Our dealers keep asking for a ride-on machine that lays concrete pavers a whole layer at a time. Their customers are paving contractors who are short of people. One driver should take a layer off the pack, square it up, carry it over paving that was only just laid, and set it against the edge without anyone touching a stone. He has to see that edge from his seat, in a closed cab, because they work through the winter. We'd build 120 a year.

A layer weighs up to 475 kg and measures 0.9 to 1.05 m each way, with stones 60 to 100 mm thick. The highest layer on a pack has its underside 0.95 m off the ground, and some beds lie 0.2 m below the wheels. It needs 6 km/h on the straight and has to work on slopes up to 10 %. With a layer hanging low, the outer tyres must stay inside a 2.3 m turning radius. It has to run an 8-hour shift away from any supply. Emergency stops go to ISO 13850.

Contractors move these between sites every few days. With everything on, it must fit a 5 m trailer bed, pass a 1.7 m gate, park under 2.25 m and weigh no more than 1.9 t dry. Dealers do the servicing with ordinary tools, so wear parts should be things they can order or swap. I want parts and labour at €35,000 or less. We're steel fabricators: there's €40,000 for tooling in total, and four people on final assembly.

# The design

**A load hung 1.5 m ahead of the wheels**

The stones weigh 475 kg and I allow 225 kg for whatever grips them, so the lift carries 700 kg. To clear the driver's feet and a metre-long layer, the load hangs 1,505 mm ahead of the front axle when low, and 1,607 mm ahead when the head pin passes the height of the boom's pivot. That is 700 × 1.607 = 1,125 kg·m trying to tip the machine. A 1,300 kg machine balances it only if its centre of mass lies more than 0.87 m behind the front axle. So engine, tanks and battery go behind the cab. The rear axle's back is a solid steel bar, 140 × 220 × 800 mm: about 190 kg at 1.92 m, or 365 kg·m. A separate cast weight would need a pattern and would still need an axle to hang on.

For lifting I consider a mast in front of the cab. It lifts straight, but its rails and carriage stand between the driver and the laying edge. I choose a boom that is also the roof. It pivots at 1,800 mm on a tower behind the cab, and two cylinders push it up just ahead of the windscreen pillars. The head pin swings on a radius of 2,882 mm. From 5.4° below the pose in which the jaws reach wheel level to 23° above it, the jaws go from 250 mm below the ground to 1,150 mm above. At 21° they would stop at 1,050 mm, which is just where the top of the highest layer lies if its stones are 100 mm thick. The price is an arc: over the last 100 mm of lowering the layer moves about 29 mm towards the machine, which is towards the laid edge.

With the head pin as high as the pivot, the load asks for 6.87 kN × 2.88 m = 19.8 kN·m, plus the boom's own weight. Two 40 mm cylinders at 100 bar give 2 × 12.6 kN × 1.50 m = 38 kN·m at their shortest lever. Fully out, each is 1,799 mm between pins and carries about 7 kN. A plain 28 mm rod of that length buckles at 19 kN. The nose struts, 50 × 80 × 5 tube, see 6.87 kN × 1.29 m at full height. Shared by two, that is about 200 MPa in S355 even without the stays above them. Each layer loads their welds afresh, so the fatigue life there is still to be worked out. A load-holding valve on each barrel locks the boom if a hose bursts.

**Turning inside 2.3 m**

The counterweight wants a long wheelbase, and I settle on 1,750 mm. If only the rear axle steers, its middle runs on a radius of at least 1,750 mm, and the outer tyre edge, 655 mm further out, never gets inside 2,405 mm. So both axles turn on a centre beam, 39° each. The radius becomes 875 / sin 39° = 1,390 mm, and the outer tyre edge runs at 2,046 mm.

The beam is 100 × 140 × 8 box. If the rear wheels' full 7.4 kN acts on it, it bends with 12.5 kN·m at its front end, about 100 MPa. Each pivot has two tapered roller bearings, preloaded by a disc spring so that wear doesn't turn into play. A tie rod keeps the axles in step. It passes under the beam, only about 100 mm off the ground.

Two steering cylinders at 140 bar give 8 kN·m straight ahead and about 5 at full lock. Dragging 20 kN of front axle through sand at a resistance of 0.2 takes 0.2 × 20 × 0.548 = 2.2 kN·m.

Full lock narrows the stance. Without the clamp I estimate that the machine would tip there on a 7 % slope. A valve therefore shuts the way outward at 30° unless the lift pressure shows that the clamp is on. It does the same with more than 250 kg of stone above carrying height.

Each front wheel has a bought hydraulic motor with its own brake. Two at 780 N·m on a 228 mm radius pull 6.8 kN; the laden machine needs about 2.3 kN on 10 %. The brakes hold 7.9 kN. The rear wheels swing on sprung carriers, 22 mm up and 17 mm down, to follow uneven paving.

A battery for 8 hours at 12 kW means 96 kWh, which neither the mass nor the price allows. I take a 17.9 kW diesel. At 12 kW it burns about 3.7 l/h, so a 45 l tank lasts some 12 hours.

**Holding a layer of loose stones**

Suction needs a seal on every stone and a new plate for every pattern, so I squeeze the layer from two sides. Six arms stand 175 mm apart, each with its own 25 mm cylinder and lever. At 60 bar a cylinder gives 2.9 kN, and the lever turns that into 3.6 kN at the jaw. The six together make 21.6 kN. To carry 4.66 kN on two jaw lines, the friction need only be 0.11. Check valves keep the grip without pressure. Stones vary in size, so each fixed jaw is backed by a die spring preloaded to 1.85 kN, which gives (3.6 − 1.85) / 0.37 = 4.7 mm under the grip.

The width changes only with the type of stone. Six more cylinders would be money spent on a weekly job, so each arm is set by a hand-cranked spindle, from 749 to 1,204 mm between jaws. Two side frames swing down and square the layer first. Each pushes with 460 N·m / 0.3 m = 1.5 kN; sliding half a layer at a friction of 0.5 takes 1.2 kN. Their rails set to widths of 790 to 1,240 mm. After release, a push-down bar presses the first row off the jaws.

A bought rotator turns the clamp. Layer and clamp have about 135 kg·m² of inertia, so reaching 90°/s in one second takes 210 N·m of its 350.

**120 a year from a fabrication shop**

The price and the tooling budget rule out castings for the structure. Frames are mostly S355 tube sawn to length and laser-cut plate, welded in jigs; the cab is S235. Welding pulls things out of line, so the pivot seats and pin holes are bored or reamed afterwards, and shim packs take up what remains at the sides. Most hinge pins are 42CrMo4 and run in the cylinders' bushed eyes or in bronze bushes that a dealer can press out. The jaws are 450 HB wear plate, welded to posts that unbolt.

Apart from the welding jigs, the tooling money goes into the covers. Roof, hood and cab roof are vacuum-formed ASA, which needs one simple form each and some draft: 3° on the roof, 4° on the hood. Visor and bonnet skins are sheet bent hot over a form. Laminating them would take hours of labour per machine.

Engine, pumps, motors, rotator, valves, seat and all 13 cylinders are bought. Hoses run in clamps under the floor and along the boom, and pass the endless rotation through a four-way union. Four quick couplings free the clamp's hoses. The hoses between the steering cylinders loop past each pivot with slack for full lock.

Assembly starts with the welded chassis. Undercarriage and wheels follow, then the engine bay while it is open from above, then the cab on rubber pads, the boom, and last the clamp as one unit. For service the hood comes off with three thumb screws, and the tanks have drain plugs.

**Against the brief**

- Load of 475 kg: missed on these front wheels, the rest to be tested. Lift and grip have the force, and I estimate tipping at 950 kg on the hook against 700. But in a stop downhill the laden machine's 20 kN can come almost wholly on the front axle, about 1,000 kg a wheel, which is all that the wheels are rated for, and a machine nearer 1.7 t would go over that. The front wheels and tyres must be rated higher, and their motors' bearings checked for the same load; how much has to be worked out from the machine weighed with driver, full tanks and the heavier rear bar, and larger ones may cost turning radius.
- Freshly laid paving: to be tested on the stronger front tyres, with those 10 kN or more on each.
- Layer size and stone thickness: met. The jaws set from 749 to 1,204 mm and the side rails from 790 to 1,240, against 0.9 to 1.05 m. 60 mm stones use 20 mm of the height screws' 60 mm travel, and for 100 mm ones the jaws' posts slide down 20 mm. That no stone needs a hand is to be tested with real packs.
- Heights of 0.95 m and −0.2 m: met, at about 1.15 m and −0.25 m. Stones of 100 mm need most of that height. The highest layer's top then lies at 1.05 m, the jaws are set 20 mm lower, and they droop about 25 mm if the empty clamp hangs 3° off level. That leaves 1,150 − 20 − 25 − 1,050 = 55 mm for the open jaws to pass over it, which is to be tested.
- 6 km/h: met, 2 m/s straight ahead, cut to 0.5 m/s at full lock. The two 315 cm³ motors take 53 l/min for 2 m/s, which the 28 cm³ pump gives at about 1,900 rpm.
- 10 % slope: missed with this rear bar, the rest to be tested. I estimate tipping at 22 % standing, but only 11 % in a stop with the load swinging. That margin is thin and depends on the controller and the pump's throttles holding braking to 0.12 g. The rear axle's steel bar must be heavier, by an amount to be worked out within the 1.9 t, and the 7 % without the clamp worked out again.
- Turning radius: met with a low layer, 2.05 m. At the 30° limit it is 2.41 m.
- 8-hour shift: met by estimate, as 45 l at 3.7 l/h last some 12 hours.
- ISO 13850: two latching buttons in series, one for each hand. What they cut off isn't shown yet: the circuit has to be worked out to at least performance level c, then tested.
- Size: met. 4.4 m long with the moving jaws forward, 1.52 m over the mirrors, 2.03 m to the roof's front edge with the jaws down. At the top of a ramp the tie rod clears a break of only about 13°, so the length of the trailer's ramps has to be worked out.
- Mass: to be weighed. My budget is 1,525 kg, but a rough sum by group comes nearer 1.7 t. That leaves 0.2 t for the heavier rear bar and the stronger front wheels.
- Closed cab: met, with a heater. View of the edge: missed in rain and snow, the rest to be tested. No mast stands in it, but the sight lines past the steering wheel are to be tested from the seat, and both panes of the windscreen need a wiper, with a washer: he sees the edge through the lower pane and the way ahead through the upper. Where the motors sit and how far the blades sweep has to be worked out, so that they keep clear of those sight lines.
- Service by dealers: to be tested. Bearings, seals and hydraulics are catalogue parts and the jaws unbolt, but bushes need a press.
- €35,000 a machine, €40,000 of tooling and four people for 120 a year: not costed. Stock sections, bought hydraulics, hand-set arms and formed covers serve it. Before release the parts must be priced, the forms and jigs quoted for, and the assembly hours worked out for 30 machines a person a year.

Two more trade-offs remain. The push-down rides on one arm, which limits how far that arm can be set from the others. Sawn ends and drilled holes are deburred by hand, which costs labour.

**Too light behind, too weak in front**

The model that follows doesn't yet have the stronger front wheels, the heavier rear bar or the wipers. All three hold up its release.

design.py (build123d, millimetres) builds the pieces and their assembly, and ends with product, the parts list, where each made piece names the folder of its shop programs. Part 1 of 6:

FILE: design.py
"""Ride-on paver laying machine with a roof boom and a six-arm clamp.

x runs to the driver's left, y rearward, z up; the origin lies on the paving under the front axle.
"""
import math
import re
from contextlib import contextmanager

from build123d import *


# Wheels and steering
WHEEL_R, TYRE_W, TYRE_X, HUB_X = 228, 215, 548, 575  # tyre 18 x 8.50-8
WHEEL_PCD, HUB_PILOT, RIM_T = 100, 60, 5
WHEELBASE, STEER = 1750, 39  # turns on an inner radius of 735, and swings the clamp 1000 to each side
MOTOR_PILOT, MOTOR_HOLES, MOTOR_PORTS, BRAKE_PORT, MOTOR_L, UNIT_FLANGE = 100, 52, (160, 125), 205, 230, 16
AXLE_PLATE, AXLE_TOP_T, AXLE_BACK_T, AXLE_FLOOR_Z, AXLE_TOP_Z, AXLE_HALF, AXLE_BLOCK = 12, 15, 20, 148, 390, 96, (140, 220)
KINGPIN_D, SLEEVE_D, HOUSING_D, HOUSING_Z, HOUSING_H, SEAT_DEPTH = 50, 62, 120, 165, 220, 42
BEARING_D, BEARING_T, CONE_B, CUP_C = 90, 32, 32, 24.5  # tapered roller bearing 33210
KINGPIN_HEAD, KINGPIN_KEY, THRUST_T, DISC_T, DISC_CONE = 80, 32.5, 6, 5, 0.8  # the disc spring is squeezed 1.2 of its 2, to 26 kN
SPINE_W, SPINE_H, SPINE_Z, STRAP_T = 100, 140, 275, 10
STEER_Z, STEER_X, STEER_Y, LUG_REACH, LUG_GAP, LUG_T = 285, 270, 830, 49, 42, 10
TIE_CRANK, TIE_ROD_Z, TIE_EYE_W, TIE_EYE_L, TIE_THREAD = 200, 121, 20, 94, 38
PENDULUM_X, CARRIER_IN, CARRIER_OUT, CARRIER_W, CARRIER_H, BUFFER_X = 230, 170, 400, 160, 120, 360
BUFFER_D, BUFFER_BORE, BUFFER_H, BUFFER_SEAT_T, DROOP_STOP_T, BUMP, DROOP = 80, 21, 73, 12, 5, 4, 3  # a rear wheel swings up by BUMP and down by DROOP degrees
HUB_HOLES = (60, 42)
LIMITER_X, LIMITER_HALF, LIMITER_H, LIMITER_HOLES, LIMITER_COIL = 150, (40, 35), 60, 96, 55  # the valve that ends the steering at 30 degrees without the clamp
LOCK_Y, LOCK_D, LOCK_HOLE, LOCK_TIP, LOCK_DROP, LOCK_HOLES, LOCK_FLANGE, LOCK_RING_Z = 1155, 20, 22, 362, 40, (29, 24), 8, -39  # the bolt that holds the frame straight for transport and repairs
LASHING_D, LASHING_R, FRONT_EYE, REAR_EYE = 35, 35, (-248, 380), (330, 320)  # four eyes for lashing, towing and craning, 20 kN each

# Chassis
RAIL_X, RAIL_W, RAIL_H, DECK_Z, WING_T = 355, 60, 100, 474, 6
NOSE_Y, PANEL_Y, SIDE_X, SKIRT_T, ARCH_R, AXLE_SIDE_Y = -185, -225, 583, 8, 245, -245
STAY_Y, STEP_Y, STEP_L, STEP_Z = (340, 1165), 255, 230, 250
LAMP_W, LAMP_H, LAMP_Z = 300, 40, 360
POST_X, POST_W, POST_L, POST_Y, POST_TOP, TIE_Z = 495, 50, 150, 1275, 1840, 1680
WALL_Y, TRAY_Z, TRAY_T, TAIL_Y, TAIL_R, TAIL_RAIL_END = 1340, 522, 10, 2370, 250, 2110
SKIN_T, HOOD_Z, HOOD_TOP, HOOD_WALL, HOOD_DRAFT, HOOD_R = 4, 1180, 1310, 3.8, 4, 50
HOSE_WAY_X, HOSE_WAY_Y, HOSE_WAY_Z, HOSE_WAY_D, BOOM_WAY_X, BOOM_WAY_Z, BOOM_WAY_D = (-230, -150, -70, 70, 150, 230), 1420, 424, 55, 380, 1170, 90
LIFT_LANES, STEER_LANES, TRAVEL_LANES, BRAKE_LANE, LANE_Z = (302, 288), (271, 254), (207, 231), 187, 416  # where the hoses lie under the floor
STEER_LOOP, STEER_LOOP_PITCH = (-75, 195, 176), 24  # the hoses between the steering cylinders loop past each pivot, with slack for full lock
HOSE_BAR, FLOOR_CLAMP_Y, FLOOR_CLAMP_X, BEAM_CLAMP_Y, BEAM_CLAMP_X, HOSE_CLAMP_H = (30, 6), (500, 880), (170, 315), 560, 24, 32

# Cab
CAB_X, CAB_FRONT, CAB_REAR, PILLAR, PAD_T, FLOOR_T = 525, -110, 1190, 50, 10, 4
A_FOOT_Y, A_HEAD_Y, B_Y, B_W, EAVES_Y, EAVES_Z, EAVES_SLOPE, EAVES_H = -85, -45, 790, 80, -70, 1480, 3.8, 40
BELT_Z, SCREEN_BAR_Z, GLASS_T, DOME_H, DOME_WALL = 1230, 955, 5, 120, 4.4
HINGE_X, HINGE_Y, HINGE_Z, DOOR_OPEN, DOOR_TUBE, DOOR_INSET, DOOR_BEND = 566, 790, (640, 1340), 176, 25, 13, 75
DOOR_SILL, DOOR_STILE_Y, DOOR_FOOT_Y, DOOR_HEAD_Y = 515, -28, -848, -812
TAB_Z, TAB_W, TAB_REACH, TAB_T = (600, 1000, 1400), 24, 16, 4  # three screws by each door's hinge stile secure its skin and pane
SEAT_Y, SEAT_Z, SEAT_BOX, CUSHION_H = 660, 550, 360, 150  # 990 of headroom over the cushion
DASH_STOP_X, DASH_EAR, DASH_STOP_D, DASH_STOP_HOLE, DASH_STOP_L = 235, 32, 22, 22.3, 38  # the first stop button stands 60 outside the wheel's rim, in a panel hole to IEC 60947-5-1
STOP_SPOT, STOP_HOLES, HEATER_Y = (-320, -120, 307.5), 92, 1020  # the second stop button stands beside the joystick
HANDLE_Y, HANDLE_L, HANDLE_OFF, SEAL_W = -75, 560, 55, 10
COLUMN_Y, COLUMN_KNEE_Z, COLUMN_TILT, COLUMN_L = 10, 760, 45, 210
MIRROR_X, MIRROR_Y, MIRROR_Z, MIRROR_ARM_Y, MIRROR_ARM_Z = 665, -85, 1220, -60, 1455

# Engine bay
ENGINE_XY, MOUNT_H, ENGINE_FEET, CRANK_Z, FLYWHEEL_Y = (40, 1880), 40, (200, 170), 170, -330
PUMP_L, PUMP_HOLES, GEAR_PUMP_HOLES = 150, 146, 106.4  # SAE B and SAE A two-bolt flanges
TANK_X, TANK_W, TANK_T, TANK_FOOT = -335, 230, 2, 28
OIL_Y, OIL_L, OIL_H, FUEL_Y, FUEL_L, FUEL_H = 1655, 250, 380, 2020, 340, 600  # 20 l and 45 l
FILLER_XY, FILLER_L, FILLER_HOLE, DRAIN_XY, DRAIN_T = (-60, 70), 165, 80, (-60, -80), 10
CORE_Y, CORE_W, CORE_H, CORE_T, SHROUD_T, FAN_D, COOLER_BUFFER_X, COOLER_BUFFER_H, DUCT_T = 2302, 480, 570, 56, 20, 385, 200, 20, 3
FAN_RING, FAN_DEPTH, FAN_MOTOR_D, INLET, INLET_Z = 55, 90, 130, (480, 240), 700
TAIL_SLOT, TAIL_SLOTS, SIDE_SLOT, SIDE_SLOTS, SLOT_PITCH = (200, 26), 15, (260, 20), 10, 38  # 0.15 m2 out through the tail; 0.1 in through the sides, 0.11 through the firewall
SILENCER_X, EXHAUST_X, EXHAUST_Z, TAILPIPE_D, TAILPIPE_Z = 360, 160, 420, 40, 70
BOX_W, BOX_H, BOX_DEPTH, BOX_WALL, GLAND_Z = 270, 170, 46, 4, 20
BOARD_W, BOARD_H, BOARD_T, BOARD_Z, BOARD_MIDDLE = 240, 110, 1.6, 11, 12
TERMINAL_X = (-102, -79, -49, -11, 41, 87)  # supply, pump, valves, limiter, instruments, joystick

# Boom: v runs along it from the pivot, w square to it
PIVOT_Z, BOOM_RANGE = 1800, (-5.4, 23)  # the jaws reach from -250 to 1150, over the highest layer of thick stones
BOOM_TILT = 3.25
BOOM_X, BOOM_W, BOOM_H, ARCH_V, ARCH_X, ARCH_W, BOOM_TIE_V, CHORD_X, CHORD_FOOT_X = 552, 50, 80, -1525, 258, 275, -150, 225, 485
KNEE_T, NOSE_V, NOSE_T, STRUT_X, STRUT_W, KNEE_TIE_W = 6, -1605, 12, 535, -130, 40
ARCH_FOOT_W, NOSE_TOP = -15, 20  # the arch's legs stand wholly on the inner knee plates; the nose plates end above the lift pins, on the knee webs
LIFT_FOOT, LIFT_HEAD, LIFT_SEAT = (-215, 445), (-1561, -89), 24
BOOM_CLAMP_V, BOOM_CLAMP_X, BOOM_CLAMP_H, HOSE_PITCH, SPARE_LANE, HOSE_JOG = (-850, -1280), (-47, 30), 24, 16, -34, 60  # the hoses step outward past the cab's dome
ROOF_FRONT, ROOF_REAR, ROOF_X, ROOF_SHOULDER, ROOF_SKIRT, ROOF_WALL = -1560, 100, 592, 52, -50, 4.2
ROOF_CROWN, ROOF_DRAFT, ROOF_SCREW_V = ((275, 308), (295, 165)), 3, (-1380, -860, -340)
TRIM_T, TRIM_GRIP, TRIM_BEAD = 12, 9, 11
HEAD_Y, HEAD_Z, HEAD_TILT, HEAD_L, HEAD_HALF, HEAD_T = -1505, 1040, BOOM_TILT + 20, 225, 73, 10
VISOR_Y, VISOR_Z, VISOR_SLOPE, VISOR_L, VISOR_TOP, VISOR_TIP, VISOR_FOLD, VISOR_R, VISOR_T = -389, 1962, BOOM_TILT + 32, 725, 253, 108, 46, 96, 4
VISOR_WING = [(0, 0), (-10, 175), (35, 240), (102, 286), (107, 355), (152, 365), (189, 410), (487, 327)]

# Clamp: y from the middle of the layer, heights from the top of the stones, the moving jaws toward -y
CLAMP_TURN, HANG, ROTATOR_D, ROTATOR_Z, YOKE_Z, YOKE_GAP, YOKE_T = 13, 955, 150, (760, 890), 625, 100, 12
PORT_BLOCK_Z, PORT_H = (845, 885), 40  # the couplings on the tilted crossbeam pass under the rotator's port block
CHAIN_X, CHAIN_Z, CHAIN_WIRE, CHAIN_PITCH, CHAIN_LINKS, CHAIN_WASHER_T, COUPLING_X, COUPLING_Z = 208.5, 600, 7, 28, 8, 8, (165, 235), 765
SLIDER_Y, SLIDER_PITCH = -75, 25  # the chains stand between the centres of mass of clamp and layer, so it hangs within 3 degrees of level
BEAM_Y, BEAM_Z, BEAM, BEAM_HALF, RIB_X = (-500, 60), 235, 50, 466, 165
ARMS, ARM_PITCH, ARM_Z, ARM, ARM_FRONT, ARM_REAR, HANGER_T, BRIDGE_T = 6, 175, 80, 45, -520, 150, 6, 12
ARM_WALL, MOUTH_RIM, MOUTH_T, MOUTH_WINDOW, NUT_FLANGE = 4, 6, 6, 36.2, 35.8  # an inner tube bears in the mouth's collar and on its nut's bronze flange, clear of the outer tube's walls
INNER, INNER_WALL, INNER_FRONT, INNER_REAR, WIDTH_RANGE = 35, 4, -207, 520, (-220, 235)  # the jaws stand 749 to 1204 apart
CHEEK_L, CHEEK_T, CHEEK_Z, DRAIN_D = 75, 6, (-54, 22), 20  # the cheeks take the grip's 432 N m at 36 MPa, and end on the tube's neutral axis
CUP_L, CUP_BORE, CUP_FLOOR, DIE_SPRING_L, SPINDLE_LEAD, NUT_L = 92, 26.5, 6, 60, 3, 30  # the die spring is preloaded to 1.85 kN, and gives 4.7 under the grip
PLUNGER_D, PLUNGER_FLANGE, ADJUSTER_L, ADJUSTER_BORE, COLLAR_D, COLLAR_L, COLLAR_PIN_D, END_PLAY = 15, 4, 11, 15.5, 22, 9, 4, 0.5
NUT_SCREW_Y, NUT_SCREW_SEAT = 14, 10.2
LEVER_PIVOT, LEVER_TOP, GRIP_FOOT, LEVER_X, LEVER_T, GRIP_RANGE = (-500, 40), (-410, 170), (-110, 135), 30.5, 8, (-4, 18)
HOLDER_Y, HOLDER_T, HOLDER_W, JAW_POST, JAW_STRAP_T, JAW_SCREW_X, STRIP_T = -538, 15, 72, (28, 20), 10, 21, 2
JAW_W, JAW_T, JAW_Z, JAW_SCREW_Z, FIXED_JAW_Z, FIXED_SCREW_Z = 170, 8, -78, (25, -38), -44, (112, 12)
JAW_POST_TOP, FIXED_POST_TOP, FIXED_JAW_FACE = 66, 178, 476  # the posts slide down for thick stones
SHAFT_X, SHAFT_D, EAR_T, SWING = 485, 35, 10, 180
CRANK_R, CRANK_ANGLE, ROCKER_FOOT, ROCKER_L, LINK_L, LINK_STUD, LINK_Y, ALIGN_FOOT = 60, 45, -60, 115, 120, 78, 8, (22, 150)
ALIGN_STROKE = 187  # its ends stop the side frame, raised and down
SIDE_ARM_Y, SIDE_BEND, SIDE_TIP, C_RAIL_U, C_RAIL_Y, RAIL_ROD_Y = (-400, -100), (-150, 100), (-242, 299), -120, (-470, 450), (-445, 85)  # swung down, a rail passes under the fixed jaws
CARRIER_LEG, CARRIER_WALL, CARRIER_SCREW_U, SHAFT_GREASE_Y = 50, 6, (18, 40), -250
C_RAIL, C_RAIL_H, C_RAIL_WALL, C_RAIL_SLOT, C_RAIL_END, RAIL_ROD_L, PLATE_NUT = 40, 30, 3, 12, 50, 270, (23, 40)  # on their rods the rails go 119 in and 106 out, for layers of 790 to 1240
ROLLER_Y, ROLLER_REACH, FORK_EYE, FORK_STUD = [-370 + 255 * k for k in range(4)], 33, 24, 35  # each fork slides in the rail to its course of stones
PUSH_Y, PUSH_X, PUSH_BAR_Z, PUSH_TOP, PUSH_STROKE, PUSH_BARREL_L, FOOT_Y = 405, 140, 28, 235, 70, 124, -160
DOCK_AXLE, DOCK_R, DOCK_LEAN, DOCK_W, DOCK_H, DOCK_SEAT = (660, -20), 30, 20, 110, 190, 95  # the rollers keep the fixed jaws 6 above the laid paving

# Fits and fasteners
RUN, PRESS, BUSH_FLANGE, CLIP_PLAY = 0.08, 0.04, 1.7, 0.3
BOOM_SHIM, PIN_SHIM = 4, 2  # a pack behind every pin's ring takes up what welding, rolling and coating leave
GREASE_WAY, DEEP_WAY, NIPPLE_PITCH, NIPPLE_TAP, GREASE_GUN_D, PIN_HEAD, PIN_TAIL = 4, 70, 1, 9, 22, 3, 6
NUT_HOLE = 9  # for a blind rivet nut M6, in every wall under 6
CLEAR = {6: 6.6, 8: 9, 10: 11, 12: 13.5, 16: 17.5}
PITCH = {6: 1, 8: 1.25, 10: 1.5, 12: 1.75, 16: 2, 20: 2.5, 24: 3}
HEXAGON = {8: (13, 5.3), 10: (16, 6.4), 12: (18, 7.5), 16: (24, 10)}  # ISO 4017: across flats, head
DIN471 = {16: (15.2, 1, 1.1), 20: (19, 1.2, 1.3), 25: (23.9, 1.2, 1.3)}  # groove, ring, groove width

S235, S355, PIN_STEEL, BRONZE = "mild steel S235", "structural steel S355", "alloy steel 42CrMo4", "phosphor bronze"
BLACK, ZINC, RUBBER, GLOSS = "#1b1c1f paint", "zinc steel", "black rubber", "#202226 plastic"

# Sizes that follow
X, Y, Z = Vector(1, 0, 0), Vector(0, 1, 0), Vector(0, 0, 1)
UP, DOWN = (Align.CENTER, Align.CENTER, Align.MIN), (Align.CENTER, Align.CENTER, Align.MAX)
RAIL_Z, RAIL_OUT, WING_OUT = DECK_Z - RAIL_H / 2, RAIL_X + RAIL_W / 2, SIDE_X - SKIRT_T
POST_FRONT, POST_REAR, POST_IN, POST_OUT = POST_Y - POST_L / 2, POST_Y + POST_L / 2, POST_X - POST_W / 2, POST_X + POST_W / 2
BAY_Z, FLOOR_Z, PILLAR_X = TRAY_Z + TRAY_T, DECK_Z + WING_T + PAD_T + FLOOR_T, CAB_X - PILLAR / 2
ARM_X = [(k - (ARMS - 1) / 2) * ARM_PITCH for k in range(ARMS)]
REAR_AXLE = Pos(0, WHEELBASE, 0)
EAVES = Pos(0, EAVES_Y, EAVES_Z) * Rot(EAVES_SLOPE, 0, 0)
BOOM = Pos(0, POST_Y, PIVOT_Z) * Rot(BOOM_TILT, 0, 0)
HEAD = Pos(0, HEAD_Y, HEAD_Z) * Rot(HEAD_TILT, 0, 0)
HOOK = Pos(0, HEAD_Y, HEAD_Z - HANG) * Rot(0, 0, CLAMP_TURN)
CLAMP = HOOK * Pos(0, -SLIDER_Y, 0)


# ---------------------------------------------------------------- Places

def at(origin, z=Z, x=None):
    """A place whose z points along z."""
    z = Vector(z).normalized()
    x = Vector(x) if x is not None else Y if abs(z.X) > 0.9 else X
    return Location(Plane(origin, x_dir=x - z * x.dot(z), z_dir=z))


def point(place, *xyz):
    return (place * Pos(*xyz)).position


def way(place, direction=Z):
    return point(place, direction) - place.position


def side_view(x, y=0, z=0):
    """For a plate drawn in (y, z); its thickness runs toward +x."""
    return at((x, y, z), X, Y)


def front_view(y, x=0, z=0):
    """For a plate drawn in (x, z); its thickness runs toward -y."""
    return at((x, y, z), -Y, X)


def flip(v):
    return Vector(-v.X, v.Y, v.Z)


def both(place, thickness=None):
    """A place on the left and its twin on the right; a plate of that thickness is turned over."""
    if thickness is None:
        return [place, at(flip(place.position), flip(way(place)), flip(way(place, X)))]
    return [place, at(flip(point(place, 0, 0, thickness)), -flip(way(place)), flip(way(place, X)))]


def within(frame, places):
    return [frame * place for place in places]


def each(places, *offsets):
    return [place * offset for place in places for offset in offsets]


def corners(x, y, z=0):
    return [Pos(a * x, b * y, z) for a in (1, -1) for b in (1, -1)]


def polar(radius, angle):
    return Vector(radius, 0).rotate(Axis.Z, angle)


# ---------------------------------------------------------------- Features

def outline(*points):
    """A polygon in the open sketch; a third number rounds that corner."""
    flat = [p[:2] for p in points]
    turning = sum(a[0] * b[1] - a[1] * b[0] for a, b in zip(flat, flat[1:] + flat[:1]))
    face = Face(Wire.make_polygon(flat if turning > 0 else flat[::-1]))
    for x, y, radius in (p for p in points if len(p) == 3):
        face = face.fillet_2d(radius, [face.vertices().sort_by_distance((x, y, 0))[0]])
    add(face)


def holes(d, *points):
    with Locations(*points):
        Circle(d / 2, mode=Mode.SUBTRACT)


def web(a, ra, b, rb):
    """Two eyes and the tangent web between them, in the open sketch."""
    a, b = Vector(a), Vector(b)
    lean = math.degrees(math.acos((ra - rb) / (b - a).length))
    left, right = ((b - a).normalized().rotate(Axis.Z, s * lean) for s in (1, -1))
    along = (b - a).normalized()
    add(Face(Wire([Edge.make_line(a + right * ra, b + right * rb), Edge.make_three_point_arc(b + right * rb, b + along * rb, b + left * rb),
                   Edge.make_line(b + left * rb, a + left * ra), Edge.make_three_point_arc(a + left * ra, a - along * ra, a + right * ra)])))


def drill(places, d, depth, piece=Location(), above=0):
    """Holes down the -z of each place, in the open part that will stand at piece."""
    with Locations(*[piece.inverse() * place * Pos(0, 0, above) for place in places]):
        Cylinder(d / 2, depth + above, align=DOWN, mode=Mode.SUBTRACT)


def turn(*points, mode=Mode.ADD):
    """Revolves a profile of (radius, z) about z."""
    with BuildSketch(Plane.XZ) as section:
        outline(*points)
    revolve(section.sketch, Axis.Z, mode=mode)


def block(x, y, z, radius=0, mode=Mode.ADD, place=Location()):
    """A box between the given limits, with rounded edges."""
    solid = Solid.make_box(x[1] - x[0], y[1] - y[0], z[1] - z[0], Plane((x[0], y[0], z[0])))
    add(place * (solid.fillet(radius, solid.edges()) if radius else solid), mode=mode)


def rod(a, b, d, mode=Mode.ADD):
    a, b = Vector(a), Vector(b)
    add(Solid.make_cylinder(d / 2, (b - a).length, Plane(a, z_dir=b - a)), mode=mode)


def hexagon(flats, z0, z1, mode=Mode.ADD):
    with BuildSketch(Plane.XY.offset(z0)) as section:
        RegularPolygon(flats / 2, 6, major_radius=False)
    extrude(section.sketch, z1 - z0, mode=mode)


def path(points, radius):
    with BuildLine() as line:
        FilletPolyline(*points, radius=radius)
    return line.wire()


def strip(points, thickness, radius):
    """The section of a bent sheet, from the corners of its middle line and the inside radius."""
    sides = []
    for offset in (thickness / 2, -thickness / 2):
        edges = []
        for edge in path(points, radius + thickness / 2).order_edges():
            a, m, b = (edge @ t + Z.cross(edge % t) * offset for t in (0, 0.5, 1))
            edges.append(Edge.make_line(a, b) if edge.geom_type == GeomType.LINE else Edge.make_three_point_arc(a, m, b))
        sides.append(edges)
    ends = [Edge.make_line(sides[0][k] @ t, sides[1][k] @ t) for k, t in ((0, 0), (-1, 1))]
    return Face(Wire(sides[0] + sides[1] + ends))


def fold(points, thickness, radius, width, plane=Plane.XZ):
    """A bent sheet, half of its width to each side of the plane."""
    extrude(plane * strip(points, thickness, radius), width / 2, both=True)


def box(w, h, wall):
    return {"type": "box", "w": w, "h": h, "wall": wall, "r": 2 * wall}


def pipe(d, wall):
    return {"type": "tube", "d": d, "wall": wall}


def round_bar(d):
    return {"type": "round", "d": d}


def flat_bar(w, h):
    return {"type": "rect", "w": w, "h": h}


def angle_bar(leg, wall):
    return {"type": "angle", "w": leg, "h": leg, "wall": wall}


def profile(s):
    with BuildSketch() as section:
        if s["type"] == "box":
            RectangleRounded(s["w"], s["h"], s["r"])
            RectangleRounded(s["w"] - 2 * s["wall"], s["h"] - 2 * s["wall"], s["r"] - s["wall"], mode=Mode.SUBTRACT)
        elif s["type"] == "channel":
            Rectangle(s["w"], s["h"], align=(Align.CENTER, Align.MIN))
            with Locations((0, s["wall"])):
                Rectangle(s["w"] - 2 * s["wall"], s["h"], align=(Align.CENTER, Align.MIN), mode=Mode.SUBTRACT)
        elif s["type"] == "angle":
            outline((0, 0), (s["w"], 0), (s["w"], s["wall"]), (s["wall"], s["wall"]), (s["wall"], s["h"]), (0, s["h"]))
        elif s["type"] == "rect":
            Rectangle(s["w"], s["h"])
        else:
            Circle(s["d"] / 2)
            if "wall" in s:
                Circle(s["d"] / 2 - s["wall"], mode=Mode.SUBTRACT)
    return section.sketch


class Tube(list):
    """A sawn length from a to b, and the places of its copies. first and last: the normals of slanted cuts."""

    def __init__(self, section, a, b, up=Z, first=None, last=None, frame=Location(), twin=False, more=()):
        a, b = Vector(a), Vector(b)
        along = (b - a).normalized()
        place = at(a, up - along * up.dot(along), along)
        cuts = [way(place.inverse(), n) if n is not None else X for n in (first, last)]
        self.section, self.length, self.cuts = section, (b - a).length, [n if n.X > 0 else -n for n in cuts]
        places = [place, *(Pos(shift) * place for shift in more)]
        super().__init__(within(frame, [q for p in places for q in (both(p) if twin else [p])]))


def saw(tube, spare=150):
    extrude(Plane.YZ.offset(-spare) * profile(tube.section), tube.length + 2 * spare, dir=X)
    split(bisect_by=Plane((0, 0, 0), z_dir=tube.cuts[0]), keep=Keep.TOP)
    split(bisect_by=Plane((tube.length, 0, 0), z_dir=tube.cuts[1]), keep=Keep.BOTTOM)


def sawn(tube):
    with BuildPart() as p:
        saw(tube)
    return p.part


class Bent:
    """Rod or tube bent on one radius through the corners of its centre line."""

    def __init__(self, section, points, radius):
        self.section, self.points, self.radius = section, [Vector(p) for p in points], radius

    def part(self):
        a, b, c = self.points[:3]
        with BuildPart() as p:
            sweep(at(a, b - a, c - b) * profile(self.section), path(self.points, self.radius))
        return p.part


# ---------------------------------------------------------------- The list of pieces

PIECES = {}


def title(make):
    return re.sub(r"\bm(?=\d)", "M", make.__name__[5:].replace("_", " ").capitalize())


def made(material, finish=BLACK, **words):
    def enter(make):
        PIECES[title(make)] = {"folder": make.__name__[5:], "material": material, "finish": finish, **words}
        return make
    return enter


def bought(name, grams=None, finish=None, material=None, **words):
    def enter(make):
        known = {"grams": grams, "finish": finish, "material": material}
        PIECES[title(make)] = {"bought": name, **{k: v for k, v in known.items() if v}, **words}
        return make
    return enter


def threads(places, d, length, male=False, pitch=None):
    return [{"male": male, "d": d, "pitch": pitch or PITCH[d], "from": p.position, "to": point(p, 0, 0, -length)} for p in places]


# ---------------------------------------------------------------- Screws, pins, bushes and cylinders

def shank(d, length):
    turn((0, 0), (d / 2, 0), (d / 2, 0.6 - length), (d / 2 - 0.6, -length), (0, -length))


def hex_bolt(d, length):
    flats, head = HEXAGON[d]
    with BuildPart() as p:
        shank(d, length)
        hexagon(flats, 0, head)
    return p.part


def cap_screw(d, length, head, key):
    with BuildPart() as p:
        shank(d, length)
        turn((0, 0), (head / 2, 0), (head / 2, 0.9 * d), (head / 2 - 0.1 * d, d), (0, d))
        hexagon(key, 0.45 * d, d, Mode.SUBTRACT)
    return p.part


def button_screw(length):
    with BuildPart() as p:
        shank(6, length)
        turn((0, 0), (5.25, 0), (5.25, 0.8), (3.6, 2.6), (2.4, 3.3), (0, 3.3))
        hexagon(4, 1.2, 3.3, Mode.SUBTRACT)
    return p.part


def pan_screw(d, length, head, height):
    with BuildPart() as p:
        shank(d, length)
        turn((0, 0), (head / 2, 0), (head / 2, 0.45 * height), (0.3 * head, height), (0, height))
        with Locations(Pos(0, 0, height), Pos(0, 0, height) * Rot(0, 0, 90)):
            Box(d, d / 5, height, mode=Mode.SUBTRACT)
    return p.part


def nut(d, flats, height):
    with BuildPart() as p:
        hexagon(flats, 0, height)
        Hole(d / 2)
    return p.part


def pin(d, grip, grease=(), tail_grease=()):
    """A headed pin; its ring groove begins just past the grip. Grease from a nipple in its head or tail comes out so far from that end."""
    r, (groove, _, width) = (d - RUN) / 2, DIN471[d]
    top, end = -grip - CLIP_PLAY, -grip - PIN_TAIL
    with BuildPart() as p:
        turn((0, PIN_HEAD), (d / 2 + 3.5, PIN_HEAD), (d / 2 + 4, PIN_HEAD - 0.5), (d / 2 + 4, 0), (r, 0), (r, top), (groove / 2, top), (groove / 2, top - width),
             (r, top - width), (r, end + 1), (r - 1, end), (0, end))
        for mouth, depths in ((Pos(0, 0, PIN_HEAD), grease), (at((0, 0, end), -Z), tail_grease)):
            if depths:
                grease_way(mouth, max(depths) + GREASE_WAY)
            for depth in depths:
                rod(point(mouth, -d, 0, -depth), point(mouth, d, 0, -depth), GREASE_WAY, Mode.SUBTRACT)
    return p.part


def nipple_thread(depth):
    """A deep drilling needs a stouter drill, and so the larger nipple."""
    return 8 if depth > DEEP_WAY else 6


def grease_way(mouth, depth, piece=Location()):
    """The tapped seat of a nipple and the drilling behind it."""
    drill([mouth], nipple_thread(depth) - NIPPLE_PITCH, depth, piece, above=1)
    drill([mouth], nipple_thread(depth), NIPPLE_TAP, piece, above=1)


def rings(pins, grip):
    return each(pins, Pos(0, 0, -grip - CLIP_PLAY) * Rot(180, 0, 0))


def shimmed(pins, fork, shim=PIN_SHIM):
    """The places of the shim packs on a fork's far cheek, and of the rings behind them."""
    return each(pins, at((0, 0, -fork), -Z)), rings(pins, fork + shim)


def circlip(d):
    groove, thick, _ = DIN471[d]
    with BuildPart() as p:
        with BuildSketch():
            Circle(groove / 2 + 3.8)
            holes(groove, (0, 0))
            holes(1.7, (groove / 2 + 2, 2.8), (groove / 2 + 2, -2.8))
            with Locations((d / 2, 0)):
                Rectangle(d, 1.2, mode=Mode.SUBTRACT)
        extrude(amount=thick)
    return p.part


def bush(bore, seat, length, flange=BUSH_FLANGE):
    """A flanged bush; z = 0 lies under the flange."""
    r, s = bore / 2, (seat + PRESS) / 2
    with BuildPart() as p:
        turn((r + 0.4, flange), (s + 3, flange), (s + 3, 0), (s, 0), (s, 0.5 - length), (s - 0.3, -length), (r + 0.4, -length), (r, 0.4 - length), (r, flange - 0.4))
    return p.part


class Ram:
    """Hydraulic cylinders between pins at feet and heads. Barrel and rod lie along x, each with its bushed eye on z.
    valve: the length and width of a holding valve that is flanged on the piston side's port."""

    def __init__(self, bore, tube, stem, eye, widths, neck, stroke, out, feet, heads, axes, valve=None):
        self.bore, self.tube, self.stem, self.eye, self.widths, self.neck, self.stroke, self.out = bore, tube, stem, eye, widths, neck, stroke, out
        self.length = (heads[0] - feet[0]).length
        self.end = self.length - out - neck - 4
        self.floor = self.end - 22 - stroke - 18
        self.barrels = [at(a, axis, b - a) for a, b, axis in zip(feet, heads, axes)]
        self.rods = each(self.barrels, Pos(self.length, 0, 0))
        self.ports = (self.floor + 8, self.floor + 40 if stroke > 300 else self.end - 30)
        self.valve = valve
        self.name = f"hydraulic cylinder {bore}/{stem} x {stroke}, 250 bar, with bushed eyes"

    def lug(self, width, reach):
        with BuildSketch() as eye:
            Circle(self.eye / 2 + 7)
            with Locations((reach / 2, 0)):
                Rectangle(abs(reach), min(self.stem, self.eye + 8))
            holes(self.eye, (0, 0))
        extrude(eye.sketch, min(width, self.stem) / 2, both=True)
        Cylinder(self.eye / 2 + 7, width)
        Hole(self.eye / 2)

    def barrel(self):
        with BuildPart() as p:
            self.lug(self.widths[0], self.neck + 1)
            rod((self.neck, 0, 0), (self.end, 0, 0), self.tube)
            for x in self.ports:
                rod((x, 0, 0), (x, self.tube / 2 + 17, 0), 17)
            if self.valve:
                (length, width), top = self.valve, self.tube / 2 + 19
                block((self.ports[0] - 10, self.ports[0] - 10 + length), (self.tube / 2 - 3, top), (-width / 2, width / 2), 1)
                rod((self.ports[0], top - 1, 0), (self.ports[0], top + 8, 0), 14)
                rod((self.ports[0], self.tube / 2 + 4, 0), (self.ports[1], self.tube / 2 + 4, 0), 6)  # its pilot line
            if self.stroke > 300:  # a pipe leads on to the rod side
                rod((self.ports[1], self.tube / 2 + 4, 0), (self.end - 24, self.tube / 2 + 4, 0), 10)
            rod((self.floor, 0, 0), (self.end - 22, 0, 0), self.bore, Mode.SUBTRACT)
            rod((self.floor, 0, 0), (self.end, 0, 0), self.stem + 0.2, Mode.SUBTRACT)
        return p.part

    def piston(self):
        tail = self.floor + self.out - self.length
        with BuildPart() as p:
            self.lug(self.widths[1], -self.neck)
            rod((1 - self.neck, 0, 0), (tail, 0, 0), self.stem)
            rod((tail, 0, 0), (tail + 18, 0, 0), self.bore - 0.2)
        return p.part

    def port(self, copy, k, toward):
        """Where a hose leaves the banjo fitting of port k."""
        return point(self.barrels[copy], self.ports[k], self.tube / 2 + 9, 0) + toward * (self.valve[1] if self.valve else 17) / 2


# ---------------------------------------------------------------- Chassis

RAILS = Tube(box(RAIL_W, RAIL_H, 6), (RAIL_X, NOSE_Y, RAIL_Z), (RAIL_X, POST_FRONT, RAIL_Z), twin=True)
REAR_TUBE = Tube(box(POST_L, RAIL_H, 6), (-POST_IN, POST_Y, RAIL_Z), (POST_IN, POST_Y, RAIL_Z))
POSTS = Tube(box(POST_L, POST_W, 6), (POST_X, POST_Y, DECK_Z - RAIL_H), (POST_X, POST_Y, POST_TOP), X, twin=True)
POST_CAPS = both(Pos(POST_X, POST_Y, POST_TOP))
TOWER_TIE = Tube(box(60, 60, 3), (-POST_IN, POST_REAR - 30, TIE_Z), (POST_IN, POST_REAR - 30, TIE_Z))
STAYS = Tube(box(RAIL_W, RAIL_H, 4), (RAIL_OUT, STAY_Y[0], RAIL_Z), (WING_OUT, STAY_Y[0], RAIL_Z), twin=True, more=[(0, STAY_Y[1] - STAY_Y[0], 0)])
OUTRIGGERS = Tube(box(40, 40, 4), (RAIL_OUT + AXLE_PLATE, NOSE_Y + 20, DECK_Z - 20), (WING_OUT, NOSE_Y + 20, DECK_Z - 20), twin=True)
TAIL_RAILS = Tube(box(RAIL_H, POST_W, 4), (POST_X, POST_REAR, BAY_Z + RAIL_H / 2), (POST_X, TAIL_RAIL_END, BAY_Z + RAIL_H / 2), X, twin=True)
TAIL_POST = Tube(box(80, 30, 3), (0, TAIL_Y - SKIN_T - 15, BAY_Z), (0, TAIL_Y - SKIN_T - 15, HOOD_Z - 5), Y)
AXLE_SIDES = both(side_view(RAIL_OUT, 0, WHEEL_R), AXLE_PLATE)
AXLE_FLOOR, AXLE_TOP = [Pos(0, 0, AXLE_FLOOR_Z)], [Pos(0, 0, AXLE_TOP_Z)]
AXLE_BACKS = both(front_view(AXLE_HALF, RAIL_OUT, AXLE_FLOOR_Z + AXLE_PLATE), AXLE_BACK_T)
FRONT_PANEL = [Pos(0, PANEL_Y, LAMP_Z)]
SKIRTS = both(side_view(WING_OUT, 0, WHEEL_R), SKIRT_T)
LIFT_LUGS = both(side_view(2 * BOOM_X - SIDE_X, *LIFT_FOOT), SKIRT_T)
OUTRIGGER_GUSSETS = both(front_view(LIFT_FOOT[0] + AXLE_PLATE / 2, RAIL_OUT + AXLE_PLATE, LIFT_FOOT[1]), AXLE_PLATE)
WINGS = both(Pos(RAIL_X - RAIL_W / 2, 0, DECK_Z), WING_T)
STEPS = both(Pos(SIDE_X + 4, STEP_Y + STEP_L / 2, STEP_Z))
STEP_SCREWS = [s for y in (STEP_Y + 30, STEP_Y + STEP_L - 30) for z in (388, 420) for s in both(at((SIDE_X + 4, y, z), X))]
GUSSETS = both(side_view(POST_X - 3, POST_REAR, BAY_Z + RAIL_H), 6)
TRAY = [Pos(0, POST_REAR, TRAY_Z)]
FIREWALL = [Pos(0, WALL_Y, DECK_Z)]
HOOD_SHELF = [Pos(0, TAIL_Y - SKIN_T, HOOD_Z)]
FRONT_LAMP = [front_view(PANEL_Y, 0, LAMP_Z)]
LAMP_SCREWS = each(FRONT_LAMP, Pos(LAMP_W / 2 + 14, 0, 4), Pos(-LAMP_W / 2 - 14, 0, 4))
HOSE_WAYS = [at((x, y, HOSE_WAY_Z), Y * s) for y, s in ((POST_REAR, 1), (POST_REAR - POST_L, -1)) for x in HOSE_WAY_X]
PANEL_WAYS, SMALL_WAY_D = both(front_view(PANEL_Y, RAIL_X - 60, HOSE_WAY_Z - 20)), 36
BOOM_WAYS = both(at((BOOM_WAY_X, WALL_Y, BOOM_WAY_Z), Y))
FLOOR_CLAMPS = [c for y in FLOOR_CLAMP_Y for c in both(Pos(0, y, LANE_Z - HOSE_CLAMP_H / 2))]
FLOOR_CLAMP_SCREWS = each(FLOOR_CLAMPS, *[Pos(x, 0, HOSE_CLAMP_H) for x in FLOOR_CLAMP_X])
FLOOR_HOSE_BARS = Tube(flat_bar(*HOSE_BAR), *[point(FLOOR_CLAMPS[0], x, 0, -HOSE_BAR[1] / 2) for x in (RAIL_X - RAIL_W / 2, FLOOR_CLAMP_X[0] - 10)],
                       twin=True, more=[(0, FLOOR_CLAMP_Y[1] - FLOOR_CLAMP_Y[0], 0)])
LIMITER = [Pos(LIMITER_X, 0, AXLE_TOP_Z + AXLE_TOP_T)]
LIMITER_SCREWS = each(LIMITER, *[Pos(0, s * LIMITER_HOLES / 2, 4) for s in (1, -1)])
LOCK, LOCK_BOLT, LOCK_RING = ([Pos(0, LOCK_Y, z)] for z in (RAIL_Z, LOCK_TIP, RAIL_Z + LOCK_RING_Z))
LOCK_SCREWS = each([front_view(POST_FRONT - LOCK_FLANGE, 0, RAIL_Z)], *corners(*LOCK_HOLES))
FRAME_LOCK = "spring locking bolt 20 x 40 on a flange, with detents for both positions and an O-ring 19.5 x 3"


def grommet(hole):
    with BuildPart() as p:
        turn((hole / 2 - 2, -7), (hole / 2 - 0.8, -7), (hole / 2, -6), (hole / 2, 0), (hole / 2 + 3, 0), (hole / 2 + 3, 2, 1), (hole / 2 - 2, 2, 1))
    return p.part


@bought("push-in grommet for a hole of 55", 9, RUBBER, "rubber EPDM")
def make_large_grommet():
    return grommet(HOSE_WAY_D)


@bought("push-in grommet for a hole of 36", 5, RUBBER, "rubber EPDM")
def make_small_grommet():
    return grommet(SMALL_WAY_D)


@bought("push-in grommet for a hole of 90", 15, RUBBER, "rubber EPDM")
def make_firewall_grommet():
    return grommet(BOOM_WAY_D)


def hose_clamp(ways, screws, height):
    """ways: the place and diameter of each hose."""
    with BuildPart() as p:
        block((screws[0] - 8, screws[1] + 8), (-HOSE_BAR[0] / 2, HOSE_BAR[0] / 2), (0, height), 1)
        for x, d in ways:
            rod((x, -HOSE_BAR[0], height / 2), (x, HOSE_BAR[0], height / 2), d, Mode.SUBTRACT)
        drill([Pos(x, 0, height) for x in screws], CLEAR[6], height)
    return p.part


def hose_bar(bar, screws, height):
    with BuildPart() as p:
        saw(bar)
        drill(screws[:2], 6, height + HOSE_BAR[1], bar[0])
    return p.part


@bought("hose clamp, seven ways of 10 to 19, with cover plate", 210, "black plastic", "PP")
def make_floor_hose_clamp():
    return hose_clamp([(x, d) for lanes, d in ((LIFT_LANES, 11), (STEER_LANES, 13), (TRAVEL_LANES, 19), ([BRAKE_LANE], 10)) for x in lanes], FLOOR_CLAMP_X, HOSE_CLAMP_H)


@made(S235)
def make_floor_hose_bar():
    return hose_bar(FLOOR_HOSE_BARS, FLOOR_CLAMP_SCREWS, HOSE_CLAMP_H)


@bought("steering limit valve, two 12 V 14 W coils that each free one way outward, with return checks, hand overrides and junction box", 2400, ZINC, "steel")
def make_steering_limiter():
    (x, y), end = LIMITER_HALF, LIMITER_HALF[0] + LIMITER_COIL
    with BuildPart() as p:
        block((-20, 20), (-LIMITER_HOLES / 2 - 10, LIMITER_HOLES / 2 + 10), (0, 4))
        block((-x, x), (-y, y), (0, LIMITER_H), 2)
        for s in (1, -1):
            rod((x - 2, s * 18, 22), (end, s * 18, 22), 34)
        block((x - 2, end), (-25, 25), (36, LIMITER_H), 3)
        drill(LIMITER_SCREWS, CLEAR[6], 4, LIMITER[0])
    return p.part


@bought(FRAME_LOCK, 1700, ZINC, "steel")
def make_frame_lock():
    (x, z), back, r = LOCK_HOLES, POST_FRONT - LOCK_Y, LOCK_D / 2 + 0.1
    with BuildPart() as p:
        block((-x - 9, x + 9), (back - LOCK_FLANGE, back), (-z - 12, z + 12))
        block((-20, 20), (-22, back), (-46, 42), 2)
        turn((0, -46), (r, -46), (r, -24), (13.1, -24), (13.1, LOCK_DROP - 18), (r, LOCK_DROP - 18), (r, 42), (0, 42), mode=Mode.SUBTRACT)
        with Locations((0, 0, LOCK_RING_Z)):
            Cylinder(12.55, 4, mode=Mode.SUBTRACT)
        drill(LOCK_SCREWS, CLEAR[8], LOCK_FLANGE, LOCK[0])
    return p.part


@bought(FRAME_LOCK, 520, ZINC, "steel")
def make_frame_lock_bolt():  # its knob stands behind the seat; it drops into the centre beam
    r, collar, knob = LOCK_D / 2, RAIL_Z - LOCK_TIP + LOCK_DROP - 24, FLOOR_Z - LOCK_TIP + LOCK_DROP + 12
    with BuildPart() as p:
        turn((0, 0), (r - 3, 0), (r, 6), (r, collar), (13, collar), (13, collar + 6), (r, collar + 6), (r, knob), (15, knob + 8, 3), (15, knob + 22, 6), (0, knob + 22))
    return p.part


@bought(FRAME_LOCK, 2, RUBBER, "rubber NBR")
def make_frame_lock_ring():  # keeps sand out, and brakes the bolt between its detents
    with BuildPart() as p:
        Torus(11.25, 1.5)
    return p.part


@made(S355)
def make_rail():
    return sawn(RAILS)


@made(S355)
def make_rear_tube():
    with BuildPart() as p:
        saw(REAR_TUBE)
        drill(HOSE_WAYS[:len(HOSE_WAY_X)], HOSE_WAY_D, POST_L, REAR_TUBE[0])
        drill(LOCK_SCREWS, 8, LOCK_FLANGE + 10, REAR_TUBE[0])
    return p.part


@made(S355)
def make_tower_post():
    with BuildPart() as p:
        saw(POSTS)
        drill(BOOM_PINS[:1], 25, BOOM_GRIP, POSTS[0])
        drill(SKIN_SCREWS[:2], 6, 12, POSTS[0])
        drill(DOOR_HOLDERS[:1], 6, 8, POSTS[0])
    return p.part


@made(S235)
def make_post_cap():
    with BuildPart() as p:
        with BuildSketch():
            RectangleRounded(POST_W - 2, POST_L - 2, 9)
        extrude(amount=4)
    return p.part


@made(S355)
def make_tower_tie():
    with BuildPart() as p:
        saw(TOWER_TIE)
        drill(WORK_LAMP_SCREWS[2:], NUT_HOLE, 10, TOWER_TIE[0])
    return p.part


@made(S355)
def make_sill_stay():
    return sawn(STAYS)


@made(S355)
def make_outrigger():
    return sawn(OUTRIGGERS)


@made(S355)
def make_tail_rail():
    with BuildPart() as p:
        saw(TAIL_RAILS)
        drill(SKIN_SCREWS[2:4], NUT_HOLE, 12, TAIL_RAILS[0])
    return p.part


@made(S235)
def make_tail_post():
    with BuildPart() as p:
        saw(TAIL_POST)
        drill(TAIL_SCREWS, NUT_HOLE, 12, TAIL_POST[0])
    return p.part


@made(S355)
def make_axle_side():
    bottom, top, y, z = AXLE_FLOOR_Z - WHEEL_R - 3, DECK_Z - WHEEL_R, FRONT_EYE[0], FRONT_EYE[1] - WHEEL_R
    with BuildPart() as p:
        with BuildSketch():
            outline((AXLE_HALF, bottom), (AXLE_HALF, top), (NOSE_Y - 8, top), (y - LASHING_R, z + 22, 30), (y - LASHING_R, z - 25, 30),
                    (AXLE_SIDE_Y, z - 65, 30), (AXLE_SIDE_Y, bottom, 75))
            holes(LASHING_D, (y, z))
            holes(MOTOR_PILOT, (0, 0))
            holes(12, *corners(MOTOR_HOLES, MOTOR_HOLES))
        extrude(amount=AXLE_PLATE)
    return p.part


def axle_plate(half, bore, thickness=AXLE_PLATE):
    with BuildSketch() as plate:
        Rectangle(2 * half, 2 * AXLE_HALF)
        holes(bore, (0, 0))
    extrude(plate.sketch, thickness)


@made(S355)
def make_axle_floor():
    with BuildPart() as p:
        axle_plate(RAIL_OUT, SLEEVE_D)
        drill(TIE_STUDS[:1], 25.3, AXLE_PLATE, AXLE_FLOOR[0])
    return p.part


@made(S355)
def make_axle_top():
    with BuildPart() as p:
        axle_plate(RAIL_X - RAIL_W / 2, KINGPIN_D, AXLE_TOP_T)
        drill([Pos(KINGPIN_KEY, 0, AXLE_TOP_T)], 8, AXLE_TOP_T)
        drill(LIMITER_SCREWS, 6, 4 + AXLE_TOP_T, AXLE_TOP[0])
    return p.part


@made(S355)
def make_axle_back():
    with BuildPart() as p:
        with BuildSketch():
            outline((0, 0), (0, 165), (-195, 165, 20), (-195, 0))
        extrude(amount=AXLE_BACK_T)
    return p.part


@made(S235)
def make_front_panel():
    top, bottom = DECK_Z - LAMP_Z - 4, AXLE_FLOOR_Z - LAMP_Z + 6
    with BuildPart() as p:
        fold([(NOSE_Y - PANEL_Y - 3, top), (2, top - 28), (2, bottom + 55), (57, bottom), (-AXLE_HALF - PANEL_Y, bottom)], 4, 10, 2 * RAIL_OUT, Plane.YZ)
        block((-LAMP_W / 2 - 1, LAMP_W / 2 + 1), (-5, 10), (-LAMP_H / 2 - 1, LAMP_H / 2 + 1), mode=Mode.SUBTRACT)
        drill(LAMP_SCREWS, NUT_HOLE, 12, FRONT_PANEL[0])
        drill(PANEL_WAYS, SMALL_WAY_D, 8, FRONT_PANEL[0])
    return p.part


@made(S355)
def make_skirt():
    top, bottom, (y, z) = DECK_Z + WING_T - WHEEL_R, DECK_Z - RAIL_H - WHEEL_R, LIFT_FOOT
    with BuildPart() as p:
        with BuildSketch():
            outline((y - 30, bottom + 20, 25), (y - 30, top + 4, 25), (-120, top + 4, 60), (-60, top + 18, 80), (130, top + 18, 80), (220, top, 80), (POST_FRONT, top),
                    (POST_FRONT, bottom, 20), (0, bottom), (0, bottom + 20))
            holes(2 * ARCH_R, (0, 0))
            holes(20, (y, z - WHEEL_R))
            holes(8, *[(s.position.Y, s.position.Z - WHEEL_R) for s in STEP_SCREWS[::2]])
        extrude(amount=SKIRT_T)
    return p.part


@made(S355)
def make_lift_lug():
    back, top = NOSE_Y - LIFT_FOOT[0], DECK_Z + WING_T - LIFT_FOOT[1]
    with BuildPart() as p:
        with BuildSketch():
            outline((back, top), (-30, top, 25), (-30, -LIFT_SEAT, 20), (back, -LIFT_SEAT, 8))
            holes(20, (0, 0))
        extrude(amount=SKIRT_T)
    return p.part

@made(S355)
def make_outrigger_gusset():  # stands under the lift pin, in line with the front panel, and carries both cheeks of its fork
    width, low, arch = WING_OUT - RAIL_OUT - AXLE_PLATE, WHEEL_R + 30 - LIFT_FOOT[1], DECK_Z - RAIL_H - 16 - LIFT_FOOT[1]
    with BuildPart() as p:
        with BuildSketch():
            outline((0, low), (12, low), (35, arch, 40), (width - 50, arch, 60), (width, arch + 36), (width, -LIFT_SEAT), (width - 72, -LIFT_SEAT, 15), (width - 100, -5, 30), (0, -5))
        extrude(amount=AXLE_PLATE)
    return p.part


@made(S235)
def make_wing():
    width = WING_OUT - RAIL_X + RAIL_W / 2
    with BuildPart() as p:
        with BuildSketch():
            outline((0, NOSE_Y), (width, NOSE_Y), (width, POST_FRONT), (0, POST_FRONT))
        extrude(amount=WING_T)
        drill(CAB_SCREWS, CLEAR[10], PAD_T + FLOOR_T + WING_T, WINGS[0])
        drill(FLOOR_SCREWS[-2:], 14, FLOOR_Z - DECK_Z + 4, WINGS[0])  # room for two rivet nuts
    return p.part


@made(S235)
def make_step():
    with BuildPart() as p:
        fold([(-2, DECK_Z - RAIL_H - STEP_Z + 62), (-2, 2), (58, 2)], 4, 5, STEP_L)
        drill(STEP_SCREWS[::2], CLEAR[8], 4, STEPS[0])
        with Locations(Pos(32, 0, 0)), GridLocations(0, 50, 1, 4):
            Cylinder(11, 10, mode=Mode.SUBTRACT)
    return p.part


@made(S355)
def make_gusset():
    with BuildPart() as p:
        with BuildSketch():
            outline((0, 0), (240, 0), (240, 15), (15, 240), (0, 240))
        extrude(amount=6)
    return p.part


@made(S235)
def make_engine_tray():
    length, radius = TAIL_Y - SKIN_T - POST_REAR, TAIL_R - SKIN_T
    with BuildPart() as p:
        with BuildSketch():
            outline((-POST_OUT, 0), (POST_OUT, 0), (POST_OUT, length, radius), (-POST_OUT, length, radius))
            with Locations((0, HOSE_WAY_Y - POST_REAR)):
                RectangleRounded(2 * HOSE_WAY_X[-1] + 56, 90, 20, mode=Mode.SUBTRACT)
            with Locations((SILENCER_X, TAILPIPE_BEND_Y + TAILPIPE_Z + TRAY_T / 2 - POST_REAR)):
                SlotOverall(100, TAILPIPE_D + 18, rotation=90, mode=Mode.SUBTRACT)
            holes(90, (ENGINE_XY[0], ENGINE_XY[1] - POST_REAR))  # under the sump's plug
        extrude(amount=TRAY_T)
        drill(DRAIN_BOSSES, 50, TRAY_T, TRAY[0], above=TRAY_T)
        drill(COOLER_FOOT_SCREWS, CLEAR[8], TRAY_T, TRAY[0])
        drill(ENGINE_MOUNTS, 10, TRAY_T, TRAY[0])
        drill(BAY_SCREWS + TANK_SCREWS, 8, TRAY_T + 4, TRAY[0])
    return p.part


@made(S235)
def make_firewall():
    top = HOOD_TOP - HOOD_WALL - DECK_Z - 1.5
    with BuildPart() as p:
        fold([(-1.5, 0), (-1.5, top), (62, top)], 3, 4, 2 * POST_IN, Plane.YZ)
        with Locations(*[(s * POST_IN, 0, top) for s in (1, -1)]):
            Box(120, 140, 120, mode=Mode.SUBTRACT)
        with BuildSketch(Plane.XZ), Locations((0, INLET_Z - DECK_Z)):  # cooling air comes down between the posts and in round the gear pump
            RectangleRounded(*INLET, 30)
        extrude(amount=5, mode=Mode.SUBTRACT)
        drill(BOOM_WAYS, BOOM_WAY_D, 5, FIREWALL[0])
        drill(WALL_SCREWS + HOOD_SCREWS[:2], NUT_HOLE, 10, FIREWALL[0])
    return p.part


@made(S235)
def make_hood_shelf():
    top = HOOD_TOP - HOOD_WALL - HOOD_Z - 1.5
    with BuildPart() as p:
        fold([(-31.5, -25), (-31.5, 70), (-70, top), (-130, top)], 3, 4, 60, Plane.YZ)
        drill(HOOD_SCREWS[2:], NUT_HOLE, 10, HOOD_SHELF[0])
    return p.part


@bought("LED light bar 12 V 18 W", 450, "#9a9fa3 plastic")
def make_front_lamp():
    with BuildPart() as p:
        with BuildSketch():
            RectangleRounded(LAMP_W + 50, LAMP_H + 10, 10)
            holes(CLEAR[6], (LAMP_W / 2 + 14, 0), (-LAMP_W / 2 - 14, 0))
        extrude(amount=4)
        block((-LAMP_W / 2, LAMP_W / 2), (-LAMP_H / 2, LAMP_H / 2), (-35, 8), 3)
    return p.part


# ---------------------------------------------------------------- Centre beam, pivots and rear axle

PIVOTS = [Location(), REAR_AXLE]
SPINE = Tube(box(SPINE_W, SPINE_H, 8), (0, HOUSING_D / 2 + 0.5, SPINE_Z), (0, WHEELBASE - HOUSING_D / 2 - 0.5, SPINE_Z))
HOUSINGS = each(PIVOTS, Pos(0, 0, HOUSING_Z))
SPINE_STRAPS = each([Location(), REAR_AXLE * Rot(0, 0, 180)], Pos(0, 0, SPINE_Z + SPINE_H / 2), Pos(0, 0, SPINE_Z - SPINE_H / 2) * Rot(0, 180, 0))
SEATS = each(HOUSINGS, Pos(0, 0, HOUSING_H - SEAT_DEPTH), Pos(0, 0, SEAT_DEPTH) * Rot(180, 0, 0))
CUPS, CONES, PIVOT_SEALS = each(SEATS, Location()), each(SEATS, Location()), each(SEATS, Pos(0, 0, SEAT_DEPTH - 8))
SPACER_H, SLEEVE_H = AXLE_TOP_Z - (HOUSING_Z + HOUSING_H - SEAT_DEPTH + BEARING_T), HOUSING_Z + SEAT_DEPTH - BEARING_T - AXLE_FLOOR_Z + 3
SPACERS, SLEEVES = each(SEATS[::2], Pos(0, 0, BEARING_T)), each(SEATS[1::2], Pos(0, 0, BEARING_T))
THRUST_WASHERS = each(SLEEVES, Pos(0, 0, SLEEVE_H))
DISC_SPRINGS, LOCK_NUTS = each(THRUST_WASHERS, Pos(0, 0, THRUST_T)), each(THRUST_WASHERS, Pos(0, 0, THRUST_T + DISC_T + DISC_CONE))
KINGPINS, KINGPIN_DOWELS = each(PIVOTS, Pos(0, 0, AXLE_TOP_Z + AXLE_TOP_T)), each(PIVOTS, Pos(KINGPIN_KEY, 0, AXLE_TOP_Z + 1))
KINGPIN_L, KINGPIN_THREAD_L = AXLE_TOP_Z + AXLE_TOP_T - AXLE_FLOOR_Z + 30, 26
KINGPIN_THREAD = threads([Pos(0, 0, KINGPIN_THREAD_L - KINGPIN_L)], 45, KINGPIN_THREAD_L, True, 1.5)
HOUSING_GREASE = at((HOUSING_D / 2, 0, HOUSING_H / 2), X)
STEER_EYES = [at((STEER_X, AXLE_HALF + LUG_REACH, STEER_Z), Z, Y), at((SPINE_W / 2 + LUG_REACH, STEER_Y, STEER_Z), Z, X)]
STEER_EYES += each([REAR_AXLE * Rot(0, 0, 180)], *STEER_EYES)
STEER_LUGS = each(STEER_EYES, Pos(0, 0, LUG_GAP / 2), Pos(0, 0, -LUG_GAP / 2 - LUG_T))
STEER_GRIP = LUG_GAP + 2 * LUG_T
STEER_PINS = each(STEER_EYES, Pos(0, 0, STEER_GRIP / 2))
# One cylinder pushes while the other pulls; each piston side is piped to the other's rod side, so both ways take the same oil
FRONT_RAM, REAR_RAM = (Ram(40, 50, 25, 20, (LUG_GAP - 1, LUG_GAP - 1), 45, 375, 162, [foot.position], [head.position], [Z]) for foot, head in (STEER_EYES[:2], STEER_EYES[2:]))
# The tie rod crosses under the beam, square to its two cranks, and keeps the axles in step
TIE_SKEW = math.degrees(math.asin(2 * TIE_CRANK / WHEELBASE))
TIE_EYES = each([Location(), REAR_AXLE * Rot(0, 0, 180)], Rot(0, 0, -TIE_SKEW) * at((-TIE_CRANK, 0, TIE_ROD_Z), Z, Y))
TIE_STUD_H = AXLE_FLOOR_Z + AXLE_PLATE - TIE_ROD_Z
TIE_STUDS, TIE_RINGS = each(TIE_EYES, Pos(0, 0, TIE_STUD_H)), rings(TIE_EYES, TIE_EYE_W / 2)
TIE_ROD = Tube(pipe(40, 10), *[point(eye, TIE_EYE_L - TIE_THREAD + 4, 0, 0) for eye in TIE_EYES])
TIE_NUTS = each(TIE_EYES, at((TIE_EYE_L - TIE_THREAD + 4, 0, 0), -X, Z))
REAR_TOP, REAR_FLOOR = each([REAR_AXLE], Pos(0, 0, AXLE_TOP_Z)), each([REAR_AXLE], Pos(0, 0, AXLE_FLOOR_Z))
REAR_CHEEKS = within(REAR_AXLE, [c for y in (AXLE_HALF, AXLE_PLATE - AXLE_HALF) for c in both(front_view(y, PENDULUM_X, WHEEL_R), AXLE_PLATE)])
REAR_BLOCK = Tube(flat_bar(*AXLE_BLOCK), *[(s * CARRIER_OUT, AXLE_HALF + AXLE_BLOCK[0] / 2, SPINE_Z) for s in (-1, 1)], frame=REAR_AXLE)
CARRIERS = Tube(flat_bar(CARRIER_W, CARRIER_H), (CARRIER_IN, WHEELBASE, WHEEL_R), (CARRIER_OUT, WHEELBASE, WHEEL_R), twin=True)
PENDULUM_PINS = both(at((PENDULUM_X, WHEELBASE + AXLE_HALF, WHEEL_R), Y))
CARRIER_BUSHES = [b for s in (1, -1) for b in both(at((PENDULUM_X, WHEELBASE + s * CARRIER_W / 2, WHEEL_R), Y * s))]
CARRIER_SHIMS = each(CARRIER_BUSHES, Pos(0, 0, BUSH_FLANGE))
PENDULUM_GRIP, CARRIER_GREASE = 2 * AXLE_HALF + PIN_SHIM, PENDULUM_X - CARRIER_IN - 8
PENDULUM_END_SHIMS, CARRIER_NIPPLES = each(PENDULUM_PINS, at((0, 0, -2 * AXLE_HALF), -Z)), both(at((CARRIER_IN, WHEELBASE, WHEEL_R), -X))
BUFFERS = both(Pos(BUFFER_X, WHEELBASE, WHEEL_R + CARRIER_H / 2))
BUFFER_SEATS, BUFFER_NUTS = each(BUFFERS, Pos(0, 0, BUFFER_H)), both(Pos(BUFFER_X, WHEELBASE, AXLE_TOP_Z + AXLE_TOP_T))
BUFFER_SCREWS = each(BUFFER_SEATS, Pos(0, 0, BUFFER_SEAT_T - 5 + 60))  # backed off, they let the springs slide in; they set the ride height
DROOP_STOPS = both(Pos(PENDULUM_X + 40, WHEELBASE, AXLE_FLOOR_Z + AXLE_PLATE))
LASHING_EYES = both(side_view(REAR_EYE[0], WHEELBASE + AXLE_HALF + AXLE_BLOCK[0], REAR_EYE[1]), AXLE_PLATE)
BEAM_CLAMPS = [at((0, y, SPINE_Z - SPINE_H / 2), -Z) for y in (BEAM_CLAMP_Y, WHEELBASE - BEAM_CLAMP_Y)]
BEAM_CLAMP_SCREWS = each(BEAM_CLAMPS, *both(Pos(BEAM_CLAMP_X, 0, HOSE_CLAMP_H)))
